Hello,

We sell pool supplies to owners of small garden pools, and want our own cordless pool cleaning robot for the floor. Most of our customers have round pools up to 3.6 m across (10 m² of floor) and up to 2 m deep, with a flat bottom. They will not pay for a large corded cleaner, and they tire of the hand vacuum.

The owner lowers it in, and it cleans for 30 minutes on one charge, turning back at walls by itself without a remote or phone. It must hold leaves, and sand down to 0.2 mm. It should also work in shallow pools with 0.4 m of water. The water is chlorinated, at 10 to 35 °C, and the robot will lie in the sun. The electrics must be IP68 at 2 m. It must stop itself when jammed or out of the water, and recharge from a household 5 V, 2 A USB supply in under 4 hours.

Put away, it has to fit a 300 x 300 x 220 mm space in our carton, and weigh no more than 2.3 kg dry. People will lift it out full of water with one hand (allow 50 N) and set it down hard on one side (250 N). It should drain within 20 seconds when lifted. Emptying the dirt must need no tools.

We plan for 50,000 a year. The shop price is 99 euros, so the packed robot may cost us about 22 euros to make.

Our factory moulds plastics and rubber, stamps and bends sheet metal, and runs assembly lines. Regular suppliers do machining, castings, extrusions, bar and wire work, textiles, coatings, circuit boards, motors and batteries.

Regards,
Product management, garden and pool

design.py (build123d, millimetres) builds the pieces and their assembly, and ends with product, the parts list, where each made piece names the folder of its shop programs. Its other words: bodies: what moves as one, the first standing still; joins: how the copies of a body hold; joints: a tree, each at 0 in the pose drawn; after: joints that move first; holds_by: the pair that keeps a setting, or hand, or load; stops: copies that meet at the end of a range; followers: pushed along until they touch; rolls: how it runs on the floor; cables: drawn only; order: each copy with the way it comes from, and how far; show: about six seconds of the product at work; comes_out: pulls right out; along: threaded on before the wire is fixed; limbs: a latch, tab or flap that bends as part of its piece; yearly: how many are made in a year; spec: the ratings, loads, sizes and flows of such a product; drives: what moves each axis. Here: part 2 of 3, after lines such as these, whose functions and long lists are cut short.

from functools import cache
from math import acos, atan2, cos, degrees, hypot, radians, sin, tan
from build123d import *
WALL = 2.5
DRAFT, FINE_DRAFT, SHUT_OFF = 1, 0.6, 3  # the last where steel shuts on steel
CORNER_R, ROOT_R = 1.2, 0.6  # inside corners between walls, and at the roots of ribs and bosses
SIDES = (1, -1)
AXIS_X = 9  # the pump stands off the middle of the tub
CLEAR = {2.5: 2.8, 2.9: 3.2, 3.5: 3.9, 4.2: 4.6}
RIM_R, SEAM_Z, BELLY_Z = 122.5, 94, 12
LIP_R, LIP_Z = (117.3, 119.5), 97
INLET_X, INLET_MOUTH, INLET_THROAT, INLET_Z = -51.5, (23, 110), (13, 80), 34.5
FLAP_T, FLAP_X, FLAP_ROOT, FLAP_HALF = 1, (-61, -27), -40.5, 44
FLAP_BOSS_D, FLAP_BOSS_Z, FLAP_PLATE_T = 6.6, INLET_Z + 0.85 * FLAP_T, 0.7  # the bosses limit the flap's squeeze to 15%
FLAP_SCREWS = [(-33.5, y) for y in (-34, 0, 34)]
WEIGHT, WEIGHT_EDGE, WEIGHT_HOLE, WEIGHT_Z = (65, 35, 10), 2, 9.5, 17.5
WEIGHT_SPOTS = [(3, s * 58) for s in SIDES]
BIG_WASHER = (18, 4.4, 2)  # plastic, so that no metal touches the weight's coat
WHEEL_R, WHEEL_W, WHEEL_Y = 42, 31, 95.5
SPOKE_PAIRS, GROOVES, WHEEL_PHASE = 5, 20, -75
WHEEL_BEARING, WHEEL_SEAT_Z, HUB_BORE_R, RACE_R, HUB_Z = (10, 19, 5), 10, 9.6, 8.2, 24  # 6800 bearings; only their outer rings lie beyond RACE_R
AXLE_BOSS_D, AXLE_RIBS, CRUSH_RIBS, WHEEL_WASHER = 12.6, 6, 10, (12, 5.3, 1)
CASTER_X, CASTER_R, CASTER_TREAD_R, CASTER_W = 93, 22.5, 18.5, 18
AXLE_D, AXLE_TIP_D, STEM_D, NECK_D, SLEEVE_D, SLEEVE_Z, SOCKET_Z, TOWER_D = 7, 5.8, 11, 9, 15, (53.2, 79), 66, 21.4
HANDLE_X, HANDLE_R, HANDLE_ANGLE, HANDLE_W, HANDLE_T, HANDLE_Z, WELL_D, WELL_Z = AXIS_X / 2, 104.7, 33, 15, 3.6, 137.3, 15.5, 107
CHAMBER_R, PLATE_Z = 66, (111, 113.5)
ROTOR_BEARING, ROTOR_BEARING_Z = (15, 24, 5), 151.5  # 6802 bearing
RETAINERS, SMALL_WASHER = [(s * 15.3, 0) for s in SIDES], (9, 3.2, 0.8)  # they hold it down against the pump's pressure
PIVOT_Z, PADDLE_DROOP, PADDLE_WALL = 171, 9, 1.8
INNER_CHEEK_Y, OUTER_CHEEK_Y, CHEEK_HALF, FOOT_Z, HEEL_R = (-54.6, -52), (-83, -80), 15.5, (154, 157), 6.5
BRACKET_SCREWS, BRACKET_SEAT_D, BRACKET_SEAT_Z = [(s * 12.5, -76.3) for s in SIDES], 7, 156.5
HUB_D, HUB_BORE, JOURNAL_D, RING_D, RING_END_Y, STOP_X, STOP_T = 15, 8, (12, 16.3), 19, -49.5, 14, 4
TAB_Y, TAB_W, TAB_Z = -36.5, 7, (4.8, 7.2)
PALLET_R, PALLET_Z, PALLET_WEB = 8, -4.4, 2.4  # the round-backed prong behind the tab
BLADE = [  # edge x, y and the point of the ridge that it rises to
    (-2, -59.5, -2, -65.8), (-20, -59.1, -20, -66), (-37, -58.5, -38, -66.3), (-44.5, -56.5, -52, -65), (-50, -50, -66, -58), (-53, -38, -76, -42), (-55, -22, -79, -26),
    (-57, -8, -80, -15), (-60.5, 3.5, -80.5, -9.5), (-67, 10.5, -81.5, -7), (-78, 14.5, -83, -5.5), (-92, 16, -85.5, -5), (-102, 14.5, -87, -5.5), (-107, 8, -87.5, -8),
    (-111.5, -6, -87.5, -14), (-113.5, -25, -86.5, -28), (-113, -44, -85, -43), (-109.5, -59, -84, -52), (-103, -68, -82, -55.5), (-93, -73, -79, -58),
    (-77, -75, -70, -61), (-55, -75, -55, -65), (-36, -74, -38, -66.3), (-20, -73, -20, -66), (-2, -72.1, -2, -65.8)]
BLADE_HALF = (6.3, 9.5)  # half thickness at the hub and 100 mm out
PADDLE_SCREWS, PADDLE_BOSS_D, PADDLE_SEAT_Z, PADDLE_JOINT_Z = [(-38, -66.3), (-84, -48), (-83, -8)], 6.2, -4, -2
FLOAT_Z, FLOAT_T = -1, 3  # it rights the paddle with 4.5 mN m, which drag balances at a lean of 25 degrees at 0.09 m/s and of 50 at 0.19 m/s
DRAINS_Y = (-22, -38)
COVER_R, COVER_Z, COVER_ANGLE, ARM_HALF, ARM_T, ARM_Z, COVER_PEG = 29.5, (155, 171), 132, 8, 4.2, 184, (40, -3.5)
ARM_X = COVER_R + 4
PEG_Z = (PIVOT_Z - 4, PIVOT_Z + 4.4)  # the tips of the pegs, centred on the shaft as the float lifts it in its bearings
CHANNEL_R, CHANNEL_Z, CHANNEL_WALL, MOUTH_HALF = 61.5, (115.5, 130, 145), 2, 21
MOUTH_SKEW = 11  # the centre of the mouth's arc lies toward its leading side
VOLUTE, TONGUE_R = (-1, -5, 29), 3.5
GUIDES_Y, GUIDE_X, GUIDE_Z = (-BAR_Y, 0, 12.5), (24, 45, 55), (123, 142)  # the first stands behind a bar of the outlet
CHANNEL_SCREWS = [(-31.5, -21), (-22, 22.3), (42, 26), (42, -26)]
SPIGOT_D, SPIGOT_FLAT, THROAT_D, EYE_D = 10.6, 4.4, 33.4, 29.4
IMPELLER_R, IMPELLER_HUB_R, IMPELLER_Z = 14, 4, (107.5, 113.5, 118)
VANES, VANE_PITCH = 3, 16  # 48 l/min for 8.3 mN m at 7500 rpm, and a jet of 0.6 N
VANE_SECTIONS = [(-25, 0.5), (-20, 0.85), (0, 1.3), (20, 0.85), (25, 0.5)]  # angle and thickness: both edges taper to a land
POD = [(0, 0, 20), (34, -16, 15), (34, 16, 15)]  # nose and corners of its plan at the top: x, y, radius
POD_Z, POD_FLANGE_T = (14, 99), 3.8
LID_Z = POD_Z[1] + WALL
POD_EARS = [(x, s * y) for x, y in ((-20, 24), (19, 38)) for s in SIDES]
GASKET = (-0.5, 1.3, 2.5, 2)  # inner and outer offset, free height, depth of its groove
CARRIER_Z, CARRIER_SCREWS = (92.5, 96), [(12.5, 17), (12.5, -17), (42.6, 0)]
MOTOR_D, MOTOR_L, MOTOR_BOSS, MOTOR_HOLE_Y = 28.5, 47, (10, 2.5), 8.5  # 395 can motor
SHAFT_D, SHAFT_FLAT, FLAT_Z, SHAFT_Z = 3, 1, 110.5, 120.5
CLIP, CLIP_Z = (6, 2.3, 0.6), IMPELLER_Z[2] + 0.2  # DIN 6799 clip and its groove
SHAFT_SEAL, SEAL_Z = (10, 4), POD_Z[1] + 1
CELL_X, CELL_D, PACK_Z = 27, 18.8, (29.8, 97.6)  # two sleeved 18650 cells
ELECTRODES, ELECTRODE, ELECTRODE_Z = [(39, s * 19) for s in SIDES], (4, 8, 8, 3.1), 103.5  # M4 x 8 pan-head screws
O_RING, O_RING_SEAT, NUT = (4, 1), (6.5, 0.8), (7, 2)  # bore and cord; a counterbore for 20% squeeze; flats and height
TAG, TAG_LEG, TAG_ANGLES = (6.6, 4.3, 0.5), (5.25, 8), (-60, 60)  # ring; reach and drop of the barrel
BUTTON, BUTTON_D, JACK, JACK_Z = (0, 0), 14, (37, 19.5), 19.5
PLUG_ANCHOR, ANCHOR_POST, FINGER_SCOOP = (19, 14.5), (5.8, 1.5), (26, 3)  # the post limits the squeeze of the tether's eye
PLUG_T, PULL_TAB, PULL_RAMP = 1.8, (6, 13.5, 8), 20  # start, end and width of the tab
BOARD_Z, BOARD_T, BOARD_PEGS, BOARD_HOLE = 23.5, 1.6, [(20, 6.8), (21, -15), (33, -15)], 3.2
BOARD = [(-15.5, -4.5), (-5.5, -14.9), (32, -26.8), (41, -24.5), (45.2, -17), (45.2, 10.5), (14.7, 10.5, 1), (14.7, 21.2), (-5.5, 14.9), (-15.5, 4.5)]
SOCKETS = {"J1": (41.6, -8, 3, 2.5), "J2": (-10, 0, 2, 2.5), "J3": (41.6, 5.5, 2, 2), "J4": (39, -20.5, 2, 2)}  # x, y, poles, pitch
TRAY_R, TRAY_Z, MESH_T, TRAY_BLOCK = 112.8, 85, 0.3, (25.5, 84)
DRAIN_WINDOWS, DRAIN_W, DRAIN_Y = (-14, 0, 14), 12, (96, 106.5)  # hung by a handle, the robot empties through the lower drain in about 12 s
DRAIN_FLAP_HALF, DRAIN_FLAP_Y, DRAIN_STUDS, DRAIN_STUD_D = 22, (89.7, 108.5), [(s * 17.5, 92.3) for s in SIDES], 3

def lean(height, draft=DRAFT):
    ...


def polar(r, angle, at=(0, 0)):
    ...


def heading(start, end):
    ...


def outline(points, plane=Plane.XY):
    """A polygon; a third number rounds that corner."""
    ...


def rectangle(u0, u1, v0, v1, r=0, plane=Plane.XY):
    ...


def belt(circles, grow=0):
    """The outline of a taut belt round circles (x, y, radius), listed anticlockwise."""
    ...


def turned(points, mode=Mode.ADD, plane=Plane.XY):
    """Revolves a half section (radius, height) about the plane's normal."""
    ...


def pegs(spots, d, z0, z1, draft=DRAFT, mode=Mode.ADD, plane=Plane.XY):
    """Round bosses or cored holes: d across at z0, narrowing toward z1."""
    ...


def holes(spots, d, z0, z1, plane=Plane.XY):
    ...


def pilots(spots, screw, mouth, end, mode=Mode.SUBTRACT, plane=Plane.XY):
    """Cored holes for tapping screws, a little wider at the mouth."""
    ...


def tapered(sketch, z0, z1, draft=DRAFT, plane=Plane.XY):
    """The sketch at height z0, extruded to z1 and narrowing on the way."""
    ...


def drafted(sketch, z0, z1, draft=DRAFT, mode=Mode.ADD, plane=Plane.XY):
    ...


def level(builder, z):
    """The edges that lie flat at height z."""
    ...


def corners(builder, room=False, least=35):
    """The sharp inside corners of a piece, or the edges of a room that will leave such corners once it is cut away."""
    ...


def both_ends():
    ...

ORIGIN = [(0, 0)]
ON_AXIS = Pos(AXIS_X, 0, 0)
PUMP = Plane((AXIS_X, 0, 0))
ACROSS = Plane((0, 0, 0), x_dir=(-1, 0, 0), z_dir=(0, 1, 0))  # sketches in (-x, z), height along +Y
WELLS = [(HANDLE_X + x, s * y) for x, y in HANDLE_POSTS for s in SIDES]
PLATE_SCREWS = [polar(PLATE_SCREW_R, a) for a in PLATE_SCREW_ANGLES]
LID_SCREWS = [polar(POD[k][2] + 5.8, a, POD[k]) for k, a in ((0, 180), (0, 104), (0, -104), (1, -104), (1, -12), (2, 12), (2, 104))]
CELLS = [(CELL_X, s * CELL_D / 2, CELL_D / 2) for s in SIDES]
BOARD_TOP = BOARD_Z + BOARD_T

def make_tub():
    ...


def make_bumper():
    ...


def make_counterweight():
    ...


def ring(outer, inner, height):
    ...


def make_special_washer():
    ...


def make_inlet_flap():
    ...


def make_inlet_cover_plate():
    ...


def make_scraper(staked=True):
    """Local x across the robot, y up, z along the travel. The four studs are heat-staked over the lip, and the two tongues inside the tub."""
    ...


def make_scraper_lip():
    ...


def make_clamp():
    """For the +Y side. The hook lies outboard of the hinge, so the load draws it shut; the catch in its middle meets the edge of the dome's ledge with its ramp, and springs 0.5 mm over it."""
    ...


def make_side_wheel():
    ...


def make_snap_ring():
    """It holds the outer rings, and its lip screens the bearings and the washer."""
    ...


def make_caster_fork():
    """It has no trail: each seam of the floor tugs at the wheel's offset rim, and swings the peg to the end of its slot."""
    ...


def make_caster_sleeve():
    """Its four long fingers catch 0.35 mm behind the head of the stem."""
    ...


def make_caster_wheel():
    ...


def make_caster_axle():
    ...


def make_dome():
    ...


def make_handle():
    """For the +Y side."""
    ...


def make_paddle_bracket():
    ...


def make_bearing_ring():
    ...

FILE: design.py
# ---------------------------------------------------------------- paddle

def blade_contour(fullness, wall=0, root=None):
    """The blade's edge, a wall further in, drawn toward the ridge."""
    points = []
    for k, (x, y, ridge_x, ridge_y) in enumerate(BLADE):
        before, after = BLADE[max(k - 1, 0)], BLADE[min(k + 1, len(BLADE) - 1)]
        inward = Vector(before[1] - after[1], after[0] - before[0]).normalized() * wall
        x, y = ridge_x + (x + inward.X - ridge_x) * fullness, ridge_y + (y + inward.Y - ridge_y) * fullness
        points.append((root if root and k in (0, len(BLADE) - 1) else x, y))
    return points


@cache
def blade(side, wall=0, root=None):
    """Half of the blade, or with wall the room inside it, which ends at x = root."""
    steps = [0]
    for a, b in zip(BLADE, BLADE[1:]):
        steps.append(steps[-1] + hypot(b[0] - a[0], b[1] - a[1]))
    sections = []
    for fullness, rise in ((1, 0), (0.975, 0.27), (0.91, 0.52), (0.79, 0.73), (0.63, 0.87), (0.45, 0.955), (0.25, 1)):
        height = lambda x: side * rise * (BLADE_HALF[0] - wall - (BLADE_HALF[1] - BLADE_HALF[0]) * x / 100)
        points = [Vector(x, y, height(x)) for x, y in blade_contour(fullness, wall, root)]
        sections.append(Face(Wire([Edge.make_spline(points, parameters=steps), Edge.make_line(points[-1], points[0])])))
    with BuildPart() as half:
        loft(sections)
    return half.part


def hub_bore():
    with BuildPart() as bore:
        pegs(ORIGIN, HUB_BORE, OUTER_CHEEK_Y[0] - 0.5, RING_END_Y - 2.5, FINE_DRAFT, plane=ACROSS)
    return bore.part


def drain(y):
    """A notch in the seam at the tip of the blade."""
    return tapered(rectangle(-118, -107, y - 2.2, y + 2.2), 0.5, -1.8)


@cache
def make_upper_paddle_shell():
    """Its shaft ends in an escapement. Upright, the pallet holds a peg of the cover, and with it the jet, until the robot has gathered way.
    At a lean of 25 degrees the peg drops onto the tab, which lets it go when the paddle rises again at a wall."""
    end, collar, tab_root = OUTER_CHEEK_Y[0], INNER_CHEEK_Y[0] - 1.8, RING_END_Y + 0.4
    small, big = JOURNAL_D[0] / 2, JOURNAL_D[1] / 2
    with BuildPart() as shell:
        add(blade(1))
        add(blade(1, PADDLE_WALL, -HUB_D / 2 - 0.3), mode=Mode.SUBTRACT)
        for x, y in PADDLE_SCREWS:
            roof = BLADE_HALF[0] - (BLADE_HALF[1] - BLADE_HALF[0]) * x / 100 - 1.2
            pegs([(x, y)], PADDLE_BOSS_D, roof, PADDLE_JOINT_Z)
            if (x, y) in PADDLE_SCREWS[1:]:  # ribs that hold the float down
                drafted(rectangle(x - 0.6, x + 0.6, y - 6, y + 6), roof, FLOAT_Z + FLOAT_T)
        pilots(PADDLE_SCREWS, 2.9, PADDLE_JOINT_Z, PADDLE_SEAT_Z + 10.1)
        turned([(0, end), (small - 0.4, end), (small, end + 0.4), (small, end + 7.7), (HUB_D / 2, end + 7.8), (HUB_D / 2, collar - 2.4), (big + 1.4, collar - 2.3),
                (big + 1.4, collar - 0.1), (big, collar), (big, tab_root - 0.9), (big - 0.5, tab_root - 0.4), (0, tab_root)], plane=ACROSS)
        drafted(rectangle(-STOP_X - 1, -big, collar - 2.3, collar - 0.1), 0, STOP_T / 2)
        drafted(rectangle(-STOP_X - 1, -big, collar - 2.3, collar - 0.1), 0, -STOP_T / 2)
        with BuildSketch(mode=Mode.PRIVATE) as prong:
            Circle(PALLET_R)
            add(rectangle(-PALLET_R - 1, PALLET_R + 1, PALLET_Z, PALLET_R + 1), mode=Mode.SUBTRACT)
            add([rectangle(-PALLET_WEB / 2, PALLET_WEB / 2, PALLET_Z, TAB_Z[0]), rectangle(-TAB_W / 2, TAB_W / 2, *TAB_Z)])
        drafted(prong.sketch, tab_root - 1, TAB_Y, FINE_DRAFT, plane=ACROSS)
        for k in range(3):
            drafted(rectangle(-2, 2, TAB_Y - 3.6 - 3.2 * k, TAB_Y - 1.5 - 3.2 * k), TAB_Z[1] + 0.5, TAB_Z[0] + 1.1, mode=Mode.SUBTRACT)
        add(hub_bore(), mode=Mode.SUBTRACT)
    return shell.part


@cache
def make_lower_paddle_shell():
    with BuildPart() as shell:
        add(blade(-1))
        add(blade(-1, PADDLE_WALL, -HUB_D / 2 - 2.5), mode=Mode.SUBTRACT)
        with BuildPart():
            pegs(PADDLE_SCREWS, 9.4, -11, FLOAT_Z)
            turned([(0, -20), (200, -20), (200, 1), (0, 1)], Mode.INTERSECT)
            add(blade(-1, PADDLE_WALL / 2, -HUB_D), mode=Mode.INTERSECT)
        split(bisect_by=Plane((-HUB_D / 2 - 0.3, 0, 0), z_dir=(-1, 0, lean(1, 2))))
        pegs(PADDLE_SCREWS, 6.3, -12, PADDLE_SEAT_Z, mode=Mode.SUBTRACT)
        holes(PADDLE_SCREWS, CLEAR[2.9], PADDLE_SEAT_Z, 0)
        holes(PADDLE_SCREWS, PADDLE_BOSS_D, PADDLE_JOINT_Z, 1)
        add([drain(y) for y in DRAINS_Y], mode=Mode.SUBTRACT)
    return shell.part


def float_edge():
    """The head of the blade, well inside its edge."""
    return blade_contour(0.74, PADDLE_WALL)[4:21]


def make_paddle_float():
    """Closed-cell foam that raises the flooded paddle."""
    with BuildPart() as foam:
        extrude(outline(float_edge()), FLOAT_T, dir=(0, 0, 1))
        holes(PADDLE_SCREWS[1:], PADDLE_BOSS_D, 0, FLOAT_T)
    return foam.part


# ---------------------------------------------------------------- diverter and pump

def keyed_spigot(grow, z0, z1, mode, flat_angle=0):
    """The cover's spigot with its flat, or the socket for it."""
    with BuildSketch(mode=Mode.PRIVATE) as key:
        Circle(SPIGOT_D / 2 + grow)
        with PolarLocations(SPIGOT_FLAT + grow + 5, 1, flat_angle):
            Rectangle(10, 10, mode=Mode.SUBTRACT)
    drafted(key.sketch, z0, z1, FINE_DRAFT, mode)


@cache
def cover_room():
    low, high = COVER_Z
    r, clamp_z = ROTOR_BEARING[0] / 2, ROTOR_BEARING_Z + ROTOR_BEARING[2]
    with BuildPart() as room:
        turned([(0, low), (COVER_R - 2.2, low), (COVER_R - 2.9, high - 3.3, 7.5), (0, high - 2.2)])
        turned([(r + 0.2, clamp_z), (r + 1.4, clamp_z), (r + 1.8, high), (r - 0.1, high)], Mode.SUBTRACT)  # bears on the inner ring
    return room.part


@cache
def make_rotating_cover():
    (low, high), upright, reach = COVER_Z, ARM_X, COVER_R + 15.5
    foot = upright - lean(ARM_Z - ARM_T - low - 1, SHUT_OFF)  # the tall arm's face leans with the core's shut-off
    with BuildPart() as tall:
        extrude(outline([(20, low + 1), (foot, low + 1), (upright, ARM_Z - ARM_T), (reach, ARM_Z - ARM_T), (reach - 0.2, ARM_Z, 1.2), (upright - 2.2, ARM_Z, 1.5),
                         (24.5, high - 0.5, 6), (20, high - 2.5)], Plane.XZ), 10, both=True)
        drafted(rectangle(0, 60, -ARM_HALF - 0.3, ARM_HALF + 0.3), low, ARM_Z + 1, mode=Mode.INTERSECT)
        drafted(rectangle(10, upright - 3, 1.6 - ARM_HALF, ARM_HALF - 1.6), ARM_Z + 1, low, FINE_DRAFT, Mode.SUBTRACT)
        drafted(belt([(COVER_PEG[0] + s, COVER_PEG[1], 2.2) for s in SIDES]), ARM_Z - 3, PEG_Z[1])
    with BuildPart() as short:
        drafted(outline([(-20, ARM_HALF), (1.5 - reach, ARM_HALF, 5), (1.5 - reach, -ARM_HALF, 5), (-20, -ARM_HALF)]), low + 1, low + 5.5)
        drafted(outline([(-20, ARM_HALF - 1.8), (3.3 - reach, ARM_HALF - 1.8, 3.2), (3.3 - reach, 1.8 - ARM_HALF, 3.2), (-20, 1.8 - ARM_HALF)]), low + 6, low + 3.2,
                mode=Mode.SUBTRACT)
        drafted(belt([(1 - COVER_PEG[0] + s, -COVER_PEG[1] - 0.6, 2.3) for s in SIDES]), low + 2, PEG_Z[0])
    with BuildPart() as cover:
        turned([(0, low), (COVER_R, low), (COVER_R - 0.7, high - 1.2, 9.7), (0, high)])
        add([tall.part, short.part])
        add(cover_room(), mode=Mode.SUBTRACT)
        keyed_spigot(0, high - 1.5, CHANNEL_Z[2] + 0.5, Mode.ADD)
        pilots(ORIGIN, 4.2, CHANNEL_Z[2], high - 2.5)
    return cover.part


def channel_body(grow, z0, z1, mode=Mode.ADD, corner=0):
    """The volute and its duct, with their edge at z1 rounded by corner."""
    x, y, r = VOLUTE
    with BuildSketch(mode=Mode.PRIVATE) as plan:
        with Locations((x, y)):
            Circle(r + grow)
        add(rectangle(0, CHANNEL_R + 10, -MOUTH_HALF - grow, MOUTH_HALF + grow))
        fillet(plan.vertices().filter_by_position(Axis.X, 0, CHANNEL_R), TONGUE_R - grow)
    with BuildPart() as body:
        drafted(plan.sketch, z0, z1)
        if corner:
            fillet(level(body, z1), corner)
    add(body.part, mode=mode)


def trim_mouth(end):
    """The mouth stands close to the pump chamber's wall at its leading side only, and leans back from the seam toward the shell's end.
    Between the outlets the water leaves by the gap at the trailing side, and so drives the channel on."""
    seam = CHANNEL_Z[1]
    turned([(0, end), (CHANNEL_R - lean(end - seam, SHUT_OFF), end), (CHANNEL_R, seam), (CHANNEL_R - 0.2, 2 * seam - end), (0, 2 * seam - end)], Mode.INTERSECT,
           Plane((0, MOUTH_SKEW, 0)))


@cache
def make_upper_channel_shell():
    _, seam, top = CHANNEL_Z
    with BuildPart() as shell:
        channel_body(CHANNEL_WALL + 0.3, seam, top, corner=CORNER_R + CHANNEL_WALL)
        pegs(CHANNEL_SCREWS, 7.2, seam, top - 4)
        channel_body(0, seam, top - CHANNEL_WALL, Mode.SUBTRACT, CORNER_R)
        channel_body(1.2, seam, seam + 1.7, Mode.SUBTRACT)
        trim_mouth(top)
        pilots(CHANNEL_SCREWS, 2.9, seam, top - 6)
        r, end = ROTOR_BEARING[0] / 2, ROTOR_BEARING_Z + ROTOR_BEARING[2] - 0.3
        turned([(0, top), (r + 1.5, top), (r + 1.3, ROTOR_BEARING_Z), (r + 0.02, ROTOR_BEARING_Z), (r + 0.02, end - 1.9), (r - 0.3, end), (0, end)])
        fillet(level(shell, top).sort_by_distance((0, 0, top))[0], CORNER_R)
        keyed_spigot(-0.03, end + 0.5, top, Mode.SUBTRACT, 90)
        holes(ORIGIN, CLEAR[4.2], top - CHANNEL_WALL, top)
    return shell.part


@cache
def make_lower_channel_shell():
    """Its guide vanes lie along the duct. They straighten the jet, so the impeller's swirl drags the channel round."""
    (low, seam, _), (nose, knee, tail) = CHANNEL_Z, GUIDE_X
    with BuildPart() as guides:
        for y in GUIDES_Y:
            drafted(belt([(nose, y, 1), (tail, y, 1)]), low + 1, GUIDE_Z[1], FINE_DRAFT)
        extrude(outline([(0, low), (tail + 2, low), (tail + 2, GUIDE_Z[0]), (knee, GUIDE_Z[1]), (0, GUIDE_Z[1])], Plane.XZ), MOUTH_HALF, both=True, mode=Mode.INTERSECT)
    with BuildPart() as shell:
        channel_body(CHANNEL_WALL + 0.3, seam, low, corner=CORNER_R + CHANNEL_WALL)
        channel_body(1.05, seam, seam + 1.5)
        pegs(CHANNEL_SCREWS, 7.2, seam, seam - WALL)
        channel_body(0.03, seam + 1.5, low + CHANNEL_WALL, Mode.SUBTRACT, CORNER_R)
        trim_mouth(low)
        add(guides.part)
        fillet(shell.edges(Select.NEW), ROOT_R)
        holes(CHANNEL_SCREWS, CLEAR[2.9], seam - WALL, seam)
        holes(ORIGIN, THROAT_D + 0.7, low, low + CHANNEL_WALL)
    return shell.part


def make_support_sleeve():
    """The impeller's shroud, and the lower journal of the channel."""
    r, low, top = THROAT_D / 2, PLATE_Z[0] - 0.1, CHANNEL_Z[0] + CHANNEL_WALL
    with BuildPart() as sleeve:
        turned([(EYE_D / 2, top), (EYE_D / 2 + 0.15, low - 2, 0.8), (r - 0.4, low - 2), (r + 0.5, low - 0.6), (r + 0.5, low), (r, low),
                (r, PLATE_Z[1]), (r + 2.5, PLATE_Z[1]), (r + 2.5, PLATE_Z[1] + 1.4), (r, PLATE_Z[1] + 1.4), (r, top - 0.4), (r - 0.4, top)])
    return sleeve.part


@cache
def make_fixing_plate():
    """Closes the pump chamber and carries the pod."""
    low, high = PLATE_Z
    with BuildPart() as plate:
        pegs(ORIGIN, 2 * CHAMBER_R + 3.6, high, low)
        pegs(PLATE_SCREWS, 11, high, low)
        turned([(CHAMBER_R - 1.9, high), (CHAMBER_R - 0.25, high), (CHAMBER_R - 0.3, high + 1.1), (CHAMBER_R - 0.7, high + 1.5), (CHAMBER_R - 1.8, high + 1.5)])
        pegs(POD_EARS, 8.8, low, LID_Z)
        for angle in range(0, 180, 60):
            with PolarLocations(0, 2, angle + 20):
                drafted(rectangle(THROAT_D / 2 + 6, CHAMBER_R - 2, -0.8, 0.8), low, low - 3)
        pilots(POD_EARS, 4.2, LID_Z, high)
        holes(PLATE_SCREWS, CLEAR[4.2], low, high)
        holes(ORIGIN, THROAT_D + 0.06, low, high)
    return plate.part


def shaft_section(grow=0):
    with BuildSketch() as section:
        Circle(SHAFT_D / 2 + grow)
        with Locations((SHAFT_FLAT + grow + 2, 0)):
            Rectangle(4, 4, mode=Mode.SUBTRACT)
    return section.sketch


def radial_plane(angle):
    return Plane((0, 0, 0), x_dir=(*polar(1, angle), 0), z_dir=(*polar(1, angle - 90), 0))


def vane_level(angle):
    """A left-hand helix: it lifts the water as it turns anticlockwise."""
    return IMPELLER_Z[1] - VANE_PITCH * angle / 360


@cache
def make_impeller():
    """An axial screw. It stands on the end of the shaft's flat, under a clip."""
    (foot, middle, top), hub = IMPELLER_Z, IMPELLER_HUB_R
    with BuildPart() as vane:
        loft([rectangle(hub - 1, IMPELLER_R, vane_level(angle) - t / 2, vane_level(angle) + t / 2, plane=radial_plane(angle)) for angle, t in VANE_SECTIONS])
    with BuildPart() as impeller:
        turned([(0, foot), (hub - 0.5, foot, 0.5), (hub, middle - 3), (hub, middle + 3), (hub - 0.2, top, 0.5), (0, top)])
        with PolarLocations(0, VANES):
            add(vane.part)
        drafted(shaft_section(0.06), foot, top, 0, Mode.SUBTRACT)
        pegs(ORIGIN, SHAFT_D + 0.5, foot, FLAT_Z, mode=Mode.SUBTRACT)  # the hub shrouds the shaft against hair
    return impeller.part


# ---------------------------------------------------------------- drive pod

def socket_pocket(grow):
    """The recess for the socket, the eye of its plug and a fingertip."""
    return belt([(*JACK, 6.8), (*PLUG_ANCHOR, 7), (*FINGER_SCOOP, 7.5)], grow)


@cache
def pod_room():
    foot, top = POD_Z
    with BuildPart() as room:
        drafted(belt(POD, -2.4), top, foot + WALL, FINE_DRAFT)
        with BuildPart(mode=Mode.SUBTRACT) as step:  # over the socket's pocket; it runs on into the wall
            drafted(belt([(*polar(5, 55, JACK), 6.8), (*polar(8, 100, PLUG_ANCHOR), 6), (*PLUG_ANCHOR, 7), (*FINGER_SCOOP, 7.5)], 2.4), foot, JACK_Z + WALL)
            fillet(level(step, JACK_Z + WALL), WALL)
        fillet(corners(room, True) - level(room, top), CORNER_R)
        pegs([JACK], 12, JACK_Z, JACK_Z + 7, mode=Mode.SUBTRACT)
        pegs([PLUG_ANCHOR], 6.4, JACK_Z, JACK_Z + 6.6, mode=Mode.SUBTRACT)
        floor = foot + WALL
        collar = [(10, foot), (14, foot), (14, floor), (12.9, floor, ROOT_R), (12.8, foot + 6), (11.05, foot + 6), (11.02, floor, ROOT_R), (10, floor)]
        turned(collar, Mode.SUBTRACT, Plane((*BUTTON, 0)))
    return room.part


@cache
def make_pod_housing():
    foot, top = POD_Z
    with BuildPart() as housing:
        drafted(belt(POD), top, foot, FINE_DRAFT)
        fillet(housing.edges().group_by(Axis.Z)[0], 2.5)
        drafted(belt(POD, 4.2), top, top - POD_FLANGE_T)
        fillet(housing.edges(Select.NEW).group_by(Axis.Z)[0], ROOT_R)  # within the play of the tray's collar
        pegs(LID_SCREWS, 6.6, top, top - 9)
        pilots(LID_SCREWS, 2.9, top, top - 9)
        extrude(Plane.XY.offset(top) * (belt(POD, GASKET[1] + 0.5) - belt(POD, GASKET[0] - 0.5)), GASKET[3], dir=(0, 0, -1), mode=Mode.SUBTRACT)
        add(pod_room(), mode=Mode.SUBTRACT)
        with BuildPart(mode=Mode.SUBTRACT) as pocket:
            drafted(socket_pocket(0), foot - 0.5, JACK_Z)
            fillet(level(pocket, JACK_Z), ROOT_R)
        pegs([JACK], 8.25, JACK_Z, JACK_Z + 7, FINE_DRAFT, Mode.SUBTRACT)
        pegs([PLUG_ANCHOR], ANCHOR_POST[0], JACK_Z, JACK_Z - ANCHOR_POST[1])
        pilots([PLUG_ANCHOR], 2.9, JACK_Z - ANCHOR_POST[1], JACK_Z + 4.8)
        turned([(0, foot), (BUTTON_D / 2 + 5, foot), (BUTTON_D / 2, foot + 1.1), (BUTTON_D / 2, foot + WALL), (0, foot + WALL)], Mode.SUBTRACT, Plane((*BUTTON, 0)))
    return housing.part


@cache
def make_pod_lid():
    low = POD_Z[1]
    with BuildPart() as lid:
        with BuildSketch(Plane.XY.offset(low)):
            add(belt(POD, 4.2))
            with Locations(*LID_SCREWS):
                Circle(3.6)
            for x, y in POD_EARS:
                add(belt([(x, y, 6.3), (x * 0.6, y * 0.5, 8)]))
        extrude(amount=WALL, taper=DRAFT)
        extrude(Plane.XY.offset(low) * (belt(POD, -2.6) - belt(POD, -4)), 2, dir=(0, 0, -1))
        pegs(ORIGIN, SHAFT_SEAL[0] + 5, LID_Z, SEAL_Z + SHAFT_SEAL[1] + 1.5)
        pegs(POD_EARS[::3], 10.8, LID_Z, LID_Z + 1.5)  # two sockets centre the impeller in its shroud
        pegs(POD_EARS[::3], 8.8, LID_Z + 1.5, LID_Z, 2, Mode.SUBTRACT)
        pegs(CARRIER_SCREWS, 6.2, LID_Z, LID_Z + 3)
        pegs(CARRIER_SCREWS, 6.2, low, CARRIER_Z[1])
        pegs(ELECTRODES, 9.6, LID_Z, ELECTRODE_Z)
        nut_z = low - TAG[2] - NUT[1]
        pegs(ELECTRODES, 11, low, nut_z)
        for (x, y), corner in zip(ELECTRODES, POD[:0:-1]):  # a web joins each of these bosses to the rib
            web = belt([(x, y, 5), (*polar(6, heading(corner, (x, y)), (x, y)), 5.5)]) & belt(POD, -3)
            extrude(Plane.XY.offset(low) * web, 2, dir=(0, 0, -1))
        for (x, y), angle in zip(ELECTRODES, TAG_ANGLES):  # a pocket holds each nut, and a slot in it the tag
            with BuildSketch(Plane.XY.offset(low)):
                with Locations(Pos(x, y) * Rot(0, 0, angle)):
                    RegularPolygon(NUT[0] / 2 + 0.1, 6, major_radius=False, rotation=30)
                    Rectangle(TAG_LEG[0] + 0.8, 3.2, align=(Align.MIN, Align.CENTER))
            extrude(amount=nut_z - low, mode=Mode.SUBTRACT)
        pilots(CARRIER_SCREWS, 2.9, CARRIER_Z[1], CARRIER_Z[0] + 10.2)
        pegs(ELECTRODES, ELECTRODE[0] + 0.3, low, ELECTRODE_Z, FINE_DRAFT, Mode.SUBTRACT)
        holes(ELECTRODES, O_RING_SEAT[0], ELECTRODE_Z - O_RING_SEAT[1], ELECTRODE_Z)
        holes(LID_SCREWS, CLEAR[2.9], low, LID_Z)
        holes(POD_EARS, CLEAR[4.2], low, LID_Z)
        r, roof = SHAFT_SEAL[0] / 2, SEAL_Z + SHAFT_SEAL[1]
        turned([(0, low), (r + 0.35, low), (r + 0.04, low + 0.4), (r, SEAL_Z + 0.6), (r, roof), (SHAFT_D / 2 + 0.5, roof), (SHAFT_D / 2 + 0.5, roof + 3), (0, roof + 3)],
               Mode.SUBTRACT)
    return lid.part


def make_pod_gasket():
    with BuildPart() as gasket:
        with BuildSketch():
            add(belt(POD, GASKET[1]))
            add(belt(POD, GASKET[0]), mode=Mode.SUBTRACT)
        extrude(amount=GASKET[2])
    return gasket.part


def cell_pocket():
    return tapered(belt(CELLS, 0.9), CARRIER_Z[1], PACK_Z[0], FINE_DRAFT)


def lead_slot():
    """The way out of the pocket for the pack's lead."""
    return tapered(rectangle(CELL_X + 4, CELL_X + 18, -7, 7), PACK_Z[0] - 2, CARRIER_Z[0], SHUT_OFF)


@cache
def make_motor_carrier(staked=True):
    """Carries the motor, the cells and, on three heat-staked pegs, the board. Its spigot centres the shaft in the seal's bore and backs the seal."""
    (low, high), floor = CARRIER_Z, PACK_Z[0] - 1.6
    left, right, rear = CARRIER_SCREWS
    with BuildPart() as carrier:
        drafted(belt([(0, 0, 13.5), (*right, 3.6), (*CELLS[1][:2], 13), (*rear, 3.4), (*CELLS[0][:2], 13), (*left, 3.6)]), high, low)
        drafted(belt(CELLS, 2.6), low, floor, FINE_DRAFT)
        pegs(BOARD_PEGS, 4.7, floor, BOARD_TOP)
        pegs(BOARD_PEGS, BOARD_HOLE - 0.1, BOARD_TOP, BOARD_Z if staked else BOARD_Z - 2.3)
        if staked:
            pegs(BOARD_PEGS, 4.8, BOARD_Z, BOARD_Z - 0.9, 0)
        pegs(ORIGIN, 11.6, high, POD_Z[1])
        pegs(ORIGIN, SHAFT_SEAL[0] - 0.04, POD_Z[1], SEAL_Z)
        add([cell_pocket(), lead_slot()], mode=Mode.SUBTRACT)
        holes(ORIGIN, MOTOR_BOSS[0] + 0.1, low, low + MOTOR_BOSS[1] + 0.1)
        pegs(ORIGIN, 6.6, SEAL_Z, low, mode=Mode.SUBTRACT)
        holes([(0, s * MOTOR_HOLE_Y) for s in SIDES], CLEAR[2.5], low, high)
        holes(CARRIER_SCREWS, CLEAR[2.9], low, high)
    return carrier.part


def make_button_membrane():
    """Local z = 0 is the pod's inner floor."""
    r = BUTTON_D / 2
    with BuildPart() as membrane:
        turned([(0, -2), (r - 2.2, -1.8), (r - 1.6, -0.9), (r - 0.1, -0.9), (r - 0.1, 0), (r + 3, 0), (r + 3, 1.5), (r - 1, 1.5), (r - 1, -0.1), (2.2, -0.1), (2, 1.8), (0, 1.8)])
    return membrane.part


def make_button_ring():
    """Welded into its collar, it squeezes the membrane's rim."""
    with BuildPart() as clamp:
        turned([(6.5, 1.2), (10.5, 1.2), (10.95, 1.6), (10.95, 3.5), (12.6, 3.5), (12.6, 4.8), (9, 4.8), (9, 3), (6.5, 3)])
    return clamp.part

def pull_tab(under):
    """The plug's tab, which slopes down toward the finger scoop, or with under = False the room behind it."""
    (start, end, width), back = PULL_TAB, -2
    tip = back - lean(end - start, PULL_RAMP)
    section = [(0, back), (start, back), (end, tip), (end, tip - PLUG_T), (start, back - PLUG_T), (0, back - PLUG_T)] if under else [(start, back), (end, back), (end, tip)]
    with BuildPart() as tab:
        extrude(outline(section, Plane.XZ), width / 2, both=True)
        drafted(rectangle(0, end, -width / 2, width / 2, 2.5), back, tip - PLUG_T, 0, Mode.INTERSECT)
    return Pos(*JACK, 0) * Rot(0, 0, heading(JACK, FINGER_SCOOP)) * tab.part


def make_socket_plug():
    """Local z = 0 is the roof of the socket's pocket. A screw and washer clamp the eye of its tether."""
    post, face = ANCHOR_POST[0] / 2, -2 - PLUG_T
    with BuildPart() as plug:
        drafted(belt([(*JACK, 2.5), (*PLUG_ANCHOR, 2.5)]), -2, face, 3)
        pegs([JACK], 11, -2, face, 3)
        add(pull_tab(True))
        turned([(0, 0), (6.1, 0), (6.2, -2), (6.1, face), (0, face)], plane=Plane((*PLUG_ANCHOR, 0)))
        turned([(0, 0), (post, 0), (post, -PLUG_T), (4.6, -PLUG_T), (4.7, face), (0, face)], Mode.SUBTRACT, Plane((*PLUG_ANCHOR, 0)))
        turned([(1.1, -2), (3.15, -2), (3.15, 2), (2.5, 3), (1.1, 3)], plane=Plane((*JACK, 0)))
    return plug.part


def make_cell_pad():
    with BuildPart() as pad:
        extrude(rectangle(-6, 6, -15, 15, 3), 2)
    return pad.part


def make_control_board():
    with BuildPart() as board:
        extrude(outline(BOARD), BOARD_T, dir=(0, 0, 1))
        holes(BOARD_PEGS, BOARD_HOLE, 0, BOARD_T)
    return board.part


# ---------------------------------------------------------------- filter

def mesh_outline():
    x, y = TRAY_BLOCK
    with BuildSketch() as mesh:
        Circle(TRAY_R - 3.5)
        add(ON_AXIS * belt(POD, 7.5), mode=Mode.SUBTRACT)
        with both_ends():
            add(rectangle(-x - 3.5, x + 3.5, y - 3.5, 130, 3), mode=Mode.SUBTRACT)
    return mesh.sketch


def make_filter_mesh():
    with BuildPart() as mesh:
        extrude(mesh_outline(), MESH_T)
    return mesh.part


def tray_block(grow):
    """The raised block over the +Y wheel housing."""
    x, y = TRAY_BLOCK
    return tapered(rectangle(-x - grow, x + grow, y - grow, 130, 1 + grow), 0, SEAM_Z - TRAY_Z + 1.5 * grow)


@cache
def make_filter_tray():
    """Local z = 0 is the underside of the mesh. The middle is clamped between the tub's well and the pod's flange, which shuts the way round the pod."""
    rib, seat, top, collar = 2.6, SEAM_Z - TRAY_Z, LIP_Z - TRAY_Z, POD_Z[1] - POD_FLANGE_T - TRAY_Z
    x, y = TRAY_BLOCK
    with BuildPart() as tray:
        for angle in (0, 52, 128, 180, 232, 308):
            with PolarLocations(0, 1, angle):
                drafted(rectangle(6, TRAY_R - 3, -2.5, 2.5), 0, rib)
        drafted(belt(POD, 11), 0, rib, plane=PUMP)
        with both_ends():
            drafted(rectangle(-x - 7, x + 7, y - 7, 125, 5), 0, rib)
            add(tray_block(2))
            drafted(belt([(CASTER_X, 0, TOWER_D / 2 + 1), (TRAY_R, 0, TOWER_D / 2 + 1)]), 0, rib)  # lid of the caster's tower
        pegs(ORIGIN, 2 * TRAY_R - 3, 0, top, 0, Mode.INTERSECT)
        turned([(TRAY_R - 7.5, 0), (TRAY_R - 0.9, 0), (TRAY_R + 0.3, seat), (LIP_R[0] - 0.4, seat), (LIP_R[0] - 0.4, top), (TRAY_R - 1.7, top), (TRAY_R - 2.8, rib), (TRAY_R - 7.5, rib)])
        with both_ends():
            add(tray_block(0), mode=Mode.SUBTRACT)
            for s in SIDES:  # finger tabs
                drafted(rectangle(*sorted((s * 1.5, s * 13)), y + 5, y + 7.6), top - 1, top + 13)
            for u in DRAIN_WINDOWS:
                drafted(rectangle(u - DRAIN_W / 2, u + DRAIN_W / 2, *DRAIN_Y, 1), top, seat, mode=Mode.SUBTRACT)
        holes([(s * u, s * v) for u, v in DRAIN_STUDS for s in SIDES], DRAIN_STUD_D, seat, top)
        drafted(belt(POD, 6.3), 0, -6, plane=PUMP)
        drafted(belt(POD, 4.1), -6, 0, DRAFT, Mode.SUBTRACT, PUMP)
        drafted(belt(POD, 2.2), rib, collar, FINE_DRAFT, plane=PUMP)
        drafted(belt(POD, 0.6), collar, 0, FINE_DRAFT, Mode.SUBTRACT, PUMP)
        extrude(mesh_outline(), MESH_T, dir=(0, 0, 1), mode=Mode.SUBTRACT)
    return tray.part


def make_drain_flap():
    """Local z = 0 is its seat under the tray's block. Suction holds it shut; out of the pool it lets the filtered water go."""
    r, grip = DRAIN_STUD_D / 2, LIP_Z - SEAM_Z
    with BuildPart() as flap:
        extrude(rectangle(-DRAIN_FLAP_HALF, DRAIN_FLAP_HALF, *DRAIN_FLAP_Y, 2), FLAP_T, dir=(0, 0, -1))
        for stud in DRAIN_STUDS:
            turned([(0, 0), (r, 0), (r, grip), (r + 0.5, grip), (r + 0.5, grip + 0.5), (r - 0.6, grip + 2.5), (0, grip + 2.5)], plane=Plane((*stud, 0)))
    return flap.part


# ---------------------------------------------------------------- bought parts

def make_screw(d, length, head, high, point):
    with BuildPart() as screw:
        turned([(0, -length), (d / 2 - 0.4 * point ** 0.5 * d ** 0.5, -length), (d / 2, point - length), (d / 2, 0), (head / 2, 0), (head / 2, high * 0.58), (head / 3, high),
                (0, high)])
        for plane in (Plane.XZ, Plane.YZ):  # cross recess
            extrude(outline([(-head * 0.27, high), (head * 0.27, high), (0.3, high * 0.35), (-0.3, high * 0.35)], plane), d * 0.09, both=True, mode=Mode.SUBTRACT)
    return screw.part


def make_tapping_screw(d, length):
    return make_screw(d, length, 1.9 * d, 0.83 * d, 0.8 * d)


def make_bearing(bore, outer, width):
    """Inner and outer ring, without the balls."""
    shoulder = bore + 0.32 * (outer - bore)
    return ring(shoulder, bore, width), ring(outer, shoulder + 0.2, width)


def make_thin_nut():
    with BuildPart() as nut:
        with BuildSketch():
            RegularPolygon(NUT[0] / 2, 6, major_radius=False)
            Circle(ELECTRODE[0] / 2, mode=Mode.SUBTRACT)
        extrude(amount=NUT[1])
    return nut.part


def make_o_ring():
    with BuildPart() as seal:
        Torus(sum(O_RING) / 2, O_RING[1] / 2)
    return seal.part


def make_ring_tag():
    """Its crimp barrel is bent down."""
    (reach, drop), t = TAG_LEG, TAG[2]
    with BuildPart() as tag:
        add(ring(*TAG))
        extrude(outline([(2.5, 0), (reach - t / 2, 0), (reach - t / 2, -3.5), (reach + t / 2, -3.5), (reach + t / 2, t, t), (2.5, t)], Plane.XZ), 1.4, both=True)
        pegs([(reach, 0)], 2.2, -3, -drop, 0)
    return tag.part


def make_motor_can():
    """Local z = 0 is the mounting face."""
    with BuildPart() as can:
        bore, boss, high = SHAFT_D / 2 + 0.03, MOTOR_BOSS[0] / 2, MOTOR_BOSS[1]
        turned([(bore, high), (boss, high, 0.6), (boss, 0), (MOTOR_D / 2, 0, 1.2), (MOTOR_D / 2, -MOTOR_L, 0.6), (boss, -MOTOR_L), (boss, -MOTOR_L - high),
                (bore, -MOTOR_L - high)])
        holes([(0, s * MOTOR_HOLE_Y) for s in SIDES], 2.5, -4.5, 0)
        for s in SIDES:
            drafted(rectangle(-1.4, 1.4, s * 11 - 0.25, s * 11 + 0.25), -MOTOR_L, -MOTOR_L - 4, 0)
    return can.part


def make_motor_shaft():
    flat, groove, end = (z - CARRIER_Z[0] for z in (FLAT_Z, CLIP_Z, SHAFT_Z))
    with BuildPart() as shaft:
        pegs(ORIGIN, SHAFT_D, -MOTOR_L - 2, flat, 0)
        drafted(shaft_section(), flat, end, 0)
        with Locations((0, 0, groove)):
            add(ring(CLIP[0], CLIP[1], CLIP[2] + 0.04), mode=Mode.SUBTRACT)
    return shaft.part


def make_impeller_clip():
    outer, groove, thickness = CLIP
    with BuildPart() as clip:
        add(ring(outer, groove, thickness))
        drafted(rectangle(0, outer, -0.42 * groove, 0.42 * groove), 0, thickness, 0, Mode.SUBTRACT)
    return clip.part


def make_shaft_seal():
    r, high = SHAFT_SEAL[0] / 2, SHAFT_SEAL[1]
    with BuildPart() as seal:
        turned([(SHAFT_D / 2 + 0.6, 0), (r, 0), (r, high), (r - 1.1, high), (r - 1.1, 1.2), (SHAFT_D / 2 + 1.3, 1.2), (SHAFT_D / 2 + 1, high - 0.6), (SHAFT_D / 2, high - 0.6),
                (SHAFT_D / 2, high - 1.6)])
    return seal.part


def make_battery_pack():
    with BuildPart() as pack:
        with BuildSketch():
            with Locations(*[c[:2] for c in CELLS]):
                Circle(CELL_D / 2)
            add(rectangle(CELL_X - 7, CELL_X + 8.5, -CELL_D / 2, CELL_D / 2))
        extrude(amount=PACK_Z[1] - PACK_Z[0])
        chamfer(pack.edges().group_by(Axis.Z)[0], 0.6)
    return pack.part


def make_charge_socket():
    """For a 5.5 x 2.1 barrel plug."""
    with BuildPart() as jack:
        turned([(2.85, -2), (5, -2), (5, 0), (4, 0), (4, 8.3), (0, 8.3), (0, -0.5), (1, -0.5), (1, 7.2), (2.85, 7.2)])
        for s in SIDES:
            drafted(rectangle(s * 2.5 - 0.2, s * 2.5 + 0.2, -1, 1), 8.3, 12.5, 0)
    return jack.part


def make_power_switch():
    with BuildPart() as switch:
        drafted(rectangle(-3, 3, -3, 3), 0, 3.5, 0)
        pegs(ORIGIN, 3.5, 3.5, 5, 0)
    return switch.part


def header_size(poles, pitch):
    """JST XH at 2.5 mm pitch, PH at 2: half depth, half length, height."""
    return (2.9, (poles - 1) * pitch / 2 + 2.45, 7) if pitch > 2 else (2.25, (poles - 1) * pitch / 2 + 1.95, 6)


def make_header(poles, pitch):
    x, y, high = header_size(poles, pitch)
    with BuildPart() as header:
        drafted(rectangle(-x, x, -y, y), 0, high, 0)
        drafted(rectangle(0.7 - x, x - 0.7, 0.7 - y, y - 0.7), 1.8, high, 0, Mode.SUBTRACT)
        drafted(rectangle(-x, 0, -0.6, 0.6), 3, high, 0, Mode.SUBTRACT)
    return header.part


def make_lead_plug(poles, pitch):
    x, y, high = header_size(poles, pitch)
    with BuildPart() as plug:
        drafted(rectangle(0.68 - x, x - 0.68, 0.68 - y, y - 0.68), 1.8, high + 2, 0)
        drafted(rectangle(0.1 - x, 0, -0.5, 0.5), 3.2, high + 2, 0)
    return plug.part


# ---------------------------------------------------------------- assembly

POD_FLOOR_Z = POD_Z[0] + WALL
UPRIGHT, FLIP = 90 + PADDLE_DROOP, Rot(180, 0, 0)
MOUTH_ANGLE = COVER_ANGLE - 90

if __name__ == "__main__":
    ends = [Rot(0, 0, 0), Rot(0, 0, 180)]
    hubs = [end * Pos(0, -WHEEL_Y, WHEEL_R) * Rot(90, 0, 0) for end in ends]
    stems = [end * Pos(CASTER_X, 0, 0) for end in ends]
    axles = [stem * Pos(0, 0, CASTER_R) * Rot(-90, 0, 0) for stem in stems]
    races = [hub * Pos(0, 0, WHEEL_SEAT_Z + k * WHEEL_BEARING[2]) for hub in hubs for k in range(2)]
    pivot = Pos(AXIS_X, 0, PIVOT_Z) * Rot(0, -PADDLE_DROOP, 0)
    channel = ON_AXIS * Rot(0, 0, MOUTH_ANGLE)
    inlet = Pos(INLET_X, 0, 0) * Plane.YZ.location
    weight_top, hub_top, rotor_top = WEIGHT_Z + WEIGHT[2], WHEEL_SEAT_Z + 2 * WHEEL_BEARING[2], ROTOR_BEARING_Z + ROTOR_BEARING[2]
    st29_short, st29, st35, st42, st48 = (make_tapping_screw(*size) for size in ((2.9, 6.5), (2.9, 9.5), (3.5, 9.5), (4.2, 13), (4.8, 25)))
    wheel_inner, wheel_outer = make_bearing(*WHEEL_BEARING)
    rotor_inner, rotor_outer = make_bearing(*ROTOR_BEARING)
    washer, small_washer, motor_screw = ring(12, 4.3, 1), ring(*SMALL_WASHER), make_screw(2.5, 6, 5, 2.1, 0.3)
    weight, big_washer, snap_ring, wheel_washer, drain_flap = make_counterweight(), make_special_washer(), make_snap_ring(), ring(*WHEEL_WASHER), make_drain_flap()
    electrode, o_ring, tag, nut = make_screw(*ELECTRODE, 0.5), make_o_ring(), make_ring_tag(), make_thin_nut()
    sleeve, caster_wheel, caster_axle = make_caster_sleeve(), make_caster_wheel(), make_caster_axle()
    on_board = {name: ON_AXIS * Pos(x, y, BOARD_TOP) for name, (x, y, *_) in SOCKETS.items()}
    small_header, small_plug = make_header(*SOCKETS["J3"][2:]), make_lead_plug(*SOCKETS["J3"][2:])
    assembly = Compound(children=[
        Pos() * make_tub(),  # Tub-1
        *[end * make_bumper() for end in ends],  # Bumper strip
        *[Pos(x, y, WEIGHT_Z) * weight for x, y in WEIGHT_SPOTS],  # Counterweight
        *[Pos(x, y, weight_top) * big_washer for x, y in WEIGHT_SPOTS],  # Special washer
        *[Pos(x, y, weight_top + BIG_WASHER[2]) * st42 for x, y in WEIGHT_SPOTS],  # Weight screw
        Pos(0, 0, INLET_Z) * make_inlet_flap(),  # Inlet flap-1
        Pos(0, 0, FLAP_BOSS_Z) * make_inlet_cover_plate(),  # Inlet cover plate-1
        *[Pos(x, y, FLAP_BOSS_Z + FLAP_PLATE_T) * st29_short for x, y in FLAP_SCREWS],  # Flap screw
        inlet * make_scraper(),  # Scraper-1
        inlet * Pos(0, 0, 1.5) * make_scraper_lip(),  # Scraper lip-1
        *[end * make_clamp() for end in ends],  # Clamp
        *[hub * Rot(0, 0, WHEEL_PHASE) * make_side_wheel() for hub in hubs],  # Side wheel
        *[race * wheel_inner for race in races],  # Wheel bearing inner ring
        *[race * wheel_outer for race in races],  # Wheel bearing outer ring
        *[hub * Pos(0, 0, hub_top) * snap_ring for hub in hubs],  # Snap ring
        *[hub * Pos(0, 0, hub_top) * wheel_washer for hub in hubs],  # Wheel washer
        *[hub * Pos(0, 0, hub_top + WHEEL_WASHER[2]) * st48 for hub in hubs],  # Wheel screw
        *[stem * sleeve for stem in stems],  # Caster sleeve
        *[stem * make_caster_fork() for stem in stems],  # Caster fork
        *[axle * caster_wheel for axle in axles],  # Caster wheel
        *[axle * caster_axle for axle in axles],  # Caster axle
        Pos(0, 0, TRAY_Z) * make_filter_tray(),  # Filter tray-1
        Pos(0, 0, TRAY_Z) * make_filter_mesh(),  # Filter mesh-1
        *[end * Pos(0, 0, SEAM_Z) * drain_flap for end in ends],  # Drain flap
        Pos() * make_dome(),  # Dome-1
        *[Pos(HANDLE_X, 0, 0) * end * make_handle() for end in ends],  # Handle
        *[Pos(x, y, WELL_Z - WALL) * FLIP * washer for x, y in WELLS],  # Handle washer
        *[Pos(x, y, WELL_Z - WALL - 1) * FLIP * st42 for x, y in WELLS],  # Handle screw
        ON_AXIS * Pos(0, INNER_CHEEK_Y[0], PIVOT_Z) * ACROSS.location * make_bearing_ring(),  # Bearing ring-1
        ON_AXIS * make_paddle_bracket(),  # Paddle bracket-1
        *[ON_AXIS * Pos(x, y, BRACKET_SEAT_Z) * st35 for x, y in BRACKET_SCREWS],  # Bracket screw
        pivot * make_upper_paddle_shell(),  # Upper paddle shell-1
        pivot * make_lower_paddle_shell(),  # Lower paddle shell-1
        pivot * Pos(0, 0, FLOAT_Z) * make_paddle_float(),  # Paddle float-1
        *[pivot * Pos(x, y, PADDLE_SEAT_Z) * FLIP * st29 for x, y in PADDLE_SCREWS],  # Paddle screw
        ON_AXIS * Pos(0, 0, ROTOR_BEARING_Z) * rotor_inner,  # Diverter bearing inner ring-1
        ON_AXIS * Pos(0, 0, ROTOR_BEARING_Z) * rotor_outer,  # Diverter bearing outer ring-1
        *[ON_AXIS * Pos(x, y, rotor_top) * small_washer for x, y in RETAINERS],  # Retaining washer
        *[ON_AXIS * Pos(x, y, rotor_top + SMALL_WASHER[2]) * st29_short for x, y in RETAINERS],  # Retaining screw
        ON_AXIS * Rot(0, 0, COVER_ANGLE) * make_rotating_cover(),  # Rotating cover-1
        channel * make_upper_channel_shell(),  # Upper channel shell-1
        channel * make_lower_channel_shell(),  # Lower channel shell-1
        *[channel * Pos(x, y, CHANNEL_Z[1] - WALL) * FLIP * st29 for x, y in CHANNEL_SCREWS],  # Channel screw
        ON_AXIS * Pos(0, 0, CHANNEL_Z[2] - CHANNEL_WALL) * FLIP * washer,  # Cover washer-1
        ON_AXIS * Pos(0, 0, CHANNEL_Z[2] - CHANNEL_WALL - 1) * FLIP * st42,  # Cover screw-1
        ON_AXIS * make_support_sleeve(),  # Support sleeve-1
        ON_AXIS * make_fixing_plate(),  # Fixing plate-1
        *[ON_AXIS * Pos(x, y, PLATE_Z[0]) * FLIP * st42 for x, y in PLATE_SCREWS],  # Plate screw
        *[ON_AXIS * Pos(x, y, POD_Z[1]) * FLIP * st42 for x, y in POD_EARS],  # Pod screw
        ON_AXIS * make_impeller(),  # Impeller-1
        ON_AXIS * Pos(0, 0, CLIP_Z) * make_impeller_clip(),  # Impeller clip-1
        ON_AXIS * make_pod_housing(),  # Pod housing-1
        ON_AXIS * make_pod_lid(),  # Pod lid-1
        ON_AXIS * Pos(0, 0, POD_Z[1] - GASKET[3]) * make_pod_gasket(),  # Pod gasket-1
        *[ON_AXIS * Pos(x, y, LID_Z) * st29 for x, y in LID_SCREWS],  # Lid screw
        ON_AXIS * Pos(0, 0, SEAL_Z) * make_shaft_seal(),  # Shaft seal-1
        *[ON_AXIS * Pos(x, y, ELECTRODE_Z) * electrode for x, y in ELECTRODES],  # Electrode
        *[ON_AXIS * Pos(x, y, ELECTRODE_Z - O_RING_SEAT[1] / 2) * o_ring for x, y in ELECTRODES],  # Electrode O-ring
        *[ON_AXIS * Pos(x, y, POD_Z[1] - TAG[2]) * Rot(0, 0, angle) * tag for (x, y), angle in zip(ELECTRODES, TAG_ANGLES)],  # Ring tag
        *[ON_AXIS * Pos(x, y, POD_Z[1] - TAG[2] - NUT[1]) * Rot(0, 0, angle + 30) * nut for (x, y), angle in zip(ELECTRODES, TAG_ANGLES)],  # Electrode nut
        ON_AXIS * make_motor_carrier(),  # Motor carrier-1
        *[ON_AXIS * Pos(x, y, CARRIER_Z[0]) * FLIP * st29 for x, y in CARRIER_SCREWS],  # Carrier screw
        ON_AXIS * Pos(0, 0, CARRIER_Z[0]) * make_motor_can(),  # Pump motor stator-1
        ON_AXIS * Pos(0, 0, CARRIER_Z[0]) * make_motor_shaft(),  # Pump motor rotor-1
        *[ON_AXIS * Pos(0, s * MOTOR_HOLE_Y, CARRIER_Z[1]) * motor_screw for s in SIDES],  # Motor screw
        ON_AXIS * Pos(0, 0, PACK_Z[0]) * make_battery_pack(),  # Battery pack-1
        ON_AXIS * Pos(CELL_X, 0, PACK_Z[1]) * make_cell_pad(),  # Cell pad-1
        ON_AXIS * Pos(0, 0, BOARD_Z) * make_control_board(),  # Control board-1
        ON_AXIS * Pos(*BUTTON, BOARD_Z) * FLIP * make_power_switch(),  # Power switch-1
        on_board["J1"] * make_header(*SOCKETS["J1"][2:]),  # Battery header-1
        on_board["J1"] * make_lead_plug(*SOCKETS["J1"][2:]),  # Battery plug-1
        on_board["J2"] * make_header(*SOCKETS["J2"][2:]),  # Motor header-1
        on_board["J2"] * make_lead_plug(*SOCKETS["J2"][2:]),  # Motor plug-1
        *[on_board[name] * small_header for name in ("J3", "J4")],  # Small header
        *[on_board[name] * small_plug for name in ("J3", "J4")],  # Small plug
        ON_AXIS * Pos(*BUTTON, POD_FLOOR_Z) * make_button_membrane(),  # Button membrane-1
        ON_AXIS * Pos(*BUTTON, POD_FLOOR_Z) * make_button_ring(),  # Button ring-1
        ON_AXIS * Pos(*JACK, JACK_Z) * Rot(0, 0, -45) * make_charge_socket(),  # Charge socket-1
        ON_AXIS * Pos(0, 0, JACK_Z) * make_socket_plug(),  # Socket plug-1
        ON_AXIS * Pos(*PLUG_ANCHOR, JACK_Z - ANCHOR_POST[1]) * FLIP * small_washer,  # Tether washer-1
        ON_AXIS * Pos(*PLUG_ANCHOR, JACK_Z - ANCHOR_POST[1] - SMALL_WASHER[2]) * FLIP * st29_short,  # Tether screw-1
    ])

WHITE, BLUE, BLACK, GREY = "#e9e9ec plastic", "#174c85 plastic", "#17181a plastic", "#c9ccd0 plastic"


def made(material, finish, **more):
    return {"material": material, "finish": finish, **more}


def bought(name, **more):
    return {"bought": name, **more}


def tapping(size):
    return bought(f"TAPPING {size}", **STAINLESS)


def copies(name, count):
    return [f"{name}-{k + 1}" for k in range(count)]


def put(names, way=None, travel=None):
    step = {"put": [names] if isinstance(names, str) else names}
    return {**step, "from": way, "travel": travel} if way else step


def lead(d, colour, *points):
    return {"d": d, "finish": f"{colour} rubber", "through": [["top", [AXIS_X + x, y, z], list(way)] for (x, y, z), way in points]}


def barrel(k):
    """Where a core leaves the tag of an electrode."""
    return (*polar(TAG_LEG[0], TAG_ANGLES[k], ELECTRODES[k]), POD_Z[1] - TAG[2] - TAG_LEG[1]), DOWN


def pole(name, k):
    """Where a core enters its plug."""
    x, y, poles, pitch = SOCKETS[name]
    return (x, y + (k - (poles - 1) / 2) * pitch, BOARD_TOP + header_size(poles, pitch)[2] + 2), DOWN


UP, DOWN, PADDLE_UNDER = [0, 0, 1], [0, 0, -1], [lean(1, PADDLE_DROOP), 0, -1]
MOTOR = "brushed DC pump motor 395, 7.4 V 12 W, 7500 rpm"
STAINLESS = {"material": "stainless steel 316", "finish": "stainless steel"}
WET_BEARING = {"material": "acetal (POM)", "finish": WHITE}  # with glass balls: no grease to wash out, nothing to rust, and no seal to drag
PIECES = {
    "Tub": made("ASA", BLUE), "Bumper strip": made("TPE", BLACK), "Counterweight": made("mild steel S235", "dark grey paint"),
    "Special washer": made("PP", GREY), "Inlet flap": made("silicone", "#d8d8d2 plastic"), "Inlet cover plate": made("PP", BLUE),
    "Scraper": made("PP", BLACK, set=True), "Scraper lip": made("rubber EPDM", "black rubber"), "Clamp": made("ASA", WHITE),
    "Side wheel": made("PP", BLACK), "Snap ring": made("acetal (POM)", BLACK), "Caster sleeve": made("acetal (POM)", BLACK), "Caster fork": made("acetal (POM)", BLACK),
    "Caster wheel": made("acetal (POM)", BLACK), "Caster axle": made("acetal (POM)", BLACK), "Filter tray": made("PP", GREY), "Filter mesh": made("fabric", "#f2f2ee plastic"),
    "Dome": made("ASA", WHITE), "Handle": made("ASA", WHITE), "Bearing ring": made("acetal (POM)", BLUE), "Paddle bracket": made("ASA", WHITE),
    "Upper paddle shell": made("ASA", BLUE), "Lower paddle shell": made("ASA", BLUE), "Paddle float": made("foam", "#f0f0f0 plastic"), "Rotating cover": made("ASA", BLUE),
    "Upper channel shell": made("ABS", BLUE), "Lower channel shell": made("ABS", BLUE), "Support sleeve": made("acetal (POM)", WHITE), "Fixing plate": made("ABS", GREY),
    "Impeller": made("PP-GF30", BLACK), "Pod housing": made("ABS", WHITE), "Pod lid": made("ABS", WHITE), "Pod gasket": made("silicone", "#d9772b plastic"),
    "Drain flap": made("silicone", "#d8d8d2 plastic"), "Motor carrier": made("PBT-GF30 V0", BLACK, set=True), "Cell pad": made("foam", BLACK),
    "Control board": made("FR4", "green plastic"), "Button membrane": made("silicone", "#d9772b plastic"), "Button ring": made("ABS", WHITE),
    "Socket plug": made("silicone", "black rubber"),
}
PIECES = {name: {"folder": name.lower().replace(" ", "_"), **piece} for name, piece in PIECES.items()}

product = {
    "name": "Cordless jet-driven pool-floor robot",
    "yearly": 50000,
    "pieces": {  # the retrieval hook and the USB lead are loose accessories
        **PIECES,
        **{f"{name} screw": tapping("4.2x13") for name in ("Weight", "Handle", "Cover", "Plate", "Pod")},
        **{f"{name} screw": tapping("2.9x9.5") for name in ("Paddle", "Channel", "Lid", "Carrier")},
        **{f"{name} screw": tapping("2.9x6.5") for name in ("Flap", "Retaining", "Tether")},
        "Bracket screw": tapping("3.5x9.5"),
        "Wheel screw": tapping("4.8x25"),
        "Motor screw": bought("ISO7045 M2.5x6"),  # with a thread-locking patch
        "Impeller clip": bought("DIN6799 2.3", **STAINLESS),
        "Electrode": bought("ISO7045 M4x8", **STAINLESS),
        "Electrode O-ring": bought("ORING 4x1", material="rubber EPDM", finish="black rubber"),
        "Electrode nut": bought("ISO4035 M4", **STAINLESS),
        "Ring tag": bought("tinned crimp ring tag M4, 0.25 mm2", material="brass C260", finish="zinc steel", grams=0.3),
        "Wheel washer": bought("stainless washer 5.3 x 12 x 1", grams=0.7, **STAINLESS),
        **{f"{name} washer": bought("stainless washer 3.2 x 9 x 0.8, ISO 7093", grams=0.3, **STAINLESS) for name in ("Retaining", "Tether")},
        **{f"{name} washer": bought("stainless washer 4.3 x 12 x 1, ISO 7093", grams=0.8, **STAINLESS) for name in ("Handle", "Cover")},
        **{f"Wheel bearing {side} ring": bought("BEARING 6800", **WET_BEARING) for side in ("inner", "outer")},
        **{f"Diverter bearing {side} ring": bought("BEARING 6802", **WET_BEARING) for side in ("inner", "outer")},
        "Pump motor stator": bought(MOTOR, finish="zinc steel", grams=116, threads=[
            {"male": False, "d": 2.5, "pitch": 0.45, "from": [0, s * MOTOR_HOLE_Y, 0], "to": [0, s * MOTOR_HOLE_Y, -4.5]} for s in SIDES]),
        "Pump motor rotor": bought(MOTOR, grams=4, **STAINLESS),  # the shaft alone: the armature is weighed with the can
        "Shaft seal": bought("greased rotary shaft lip seal 3 x 10 x 4", material="rubber NBR", finish="black rubber", grams=0.5),
        "Battery pack": bought("lithium-ion battery pack 2S 18650, 7.4 V 2 Ah, with protection circuit and thermistor", finish="#2f7fd0 plastic", grams=96),
        "Charge socket": bought("sealed DC barrel socket 5.5 x 2.1, 12 V 3 A", finish=BLACK, grams=2),
        "Power switch": bought("tactile switch 6 x 6 x 5, 5 N, 12 V 50 mA", finish=BLACK, grams=0.3),
        "Battery header": bought("JST XH header, 3 poles, 3 A", finish=WHITE, grams=0.3),
        "Battery plug": bought("JST XH keyed plug, 3 poles, 3 A", finish=WHITE, grams=0.3),
        "Motor header": bought("JST XH header, 2 poles, 3 A", finish=WHITE, grams=0.2),
        "Motor plug": bought("JST XH keyed plug, 2 poles, 3 A", finish=WHITE, grams=0.2),
        "Small header": bought("JST PH header, 2 poles, 2 A", finish=WHITE, grams=0.1),
        "Small plug": bought("JST PH keyed plug, 2 poles, 2 A", finish=WHITE, grams=0.1),
    },
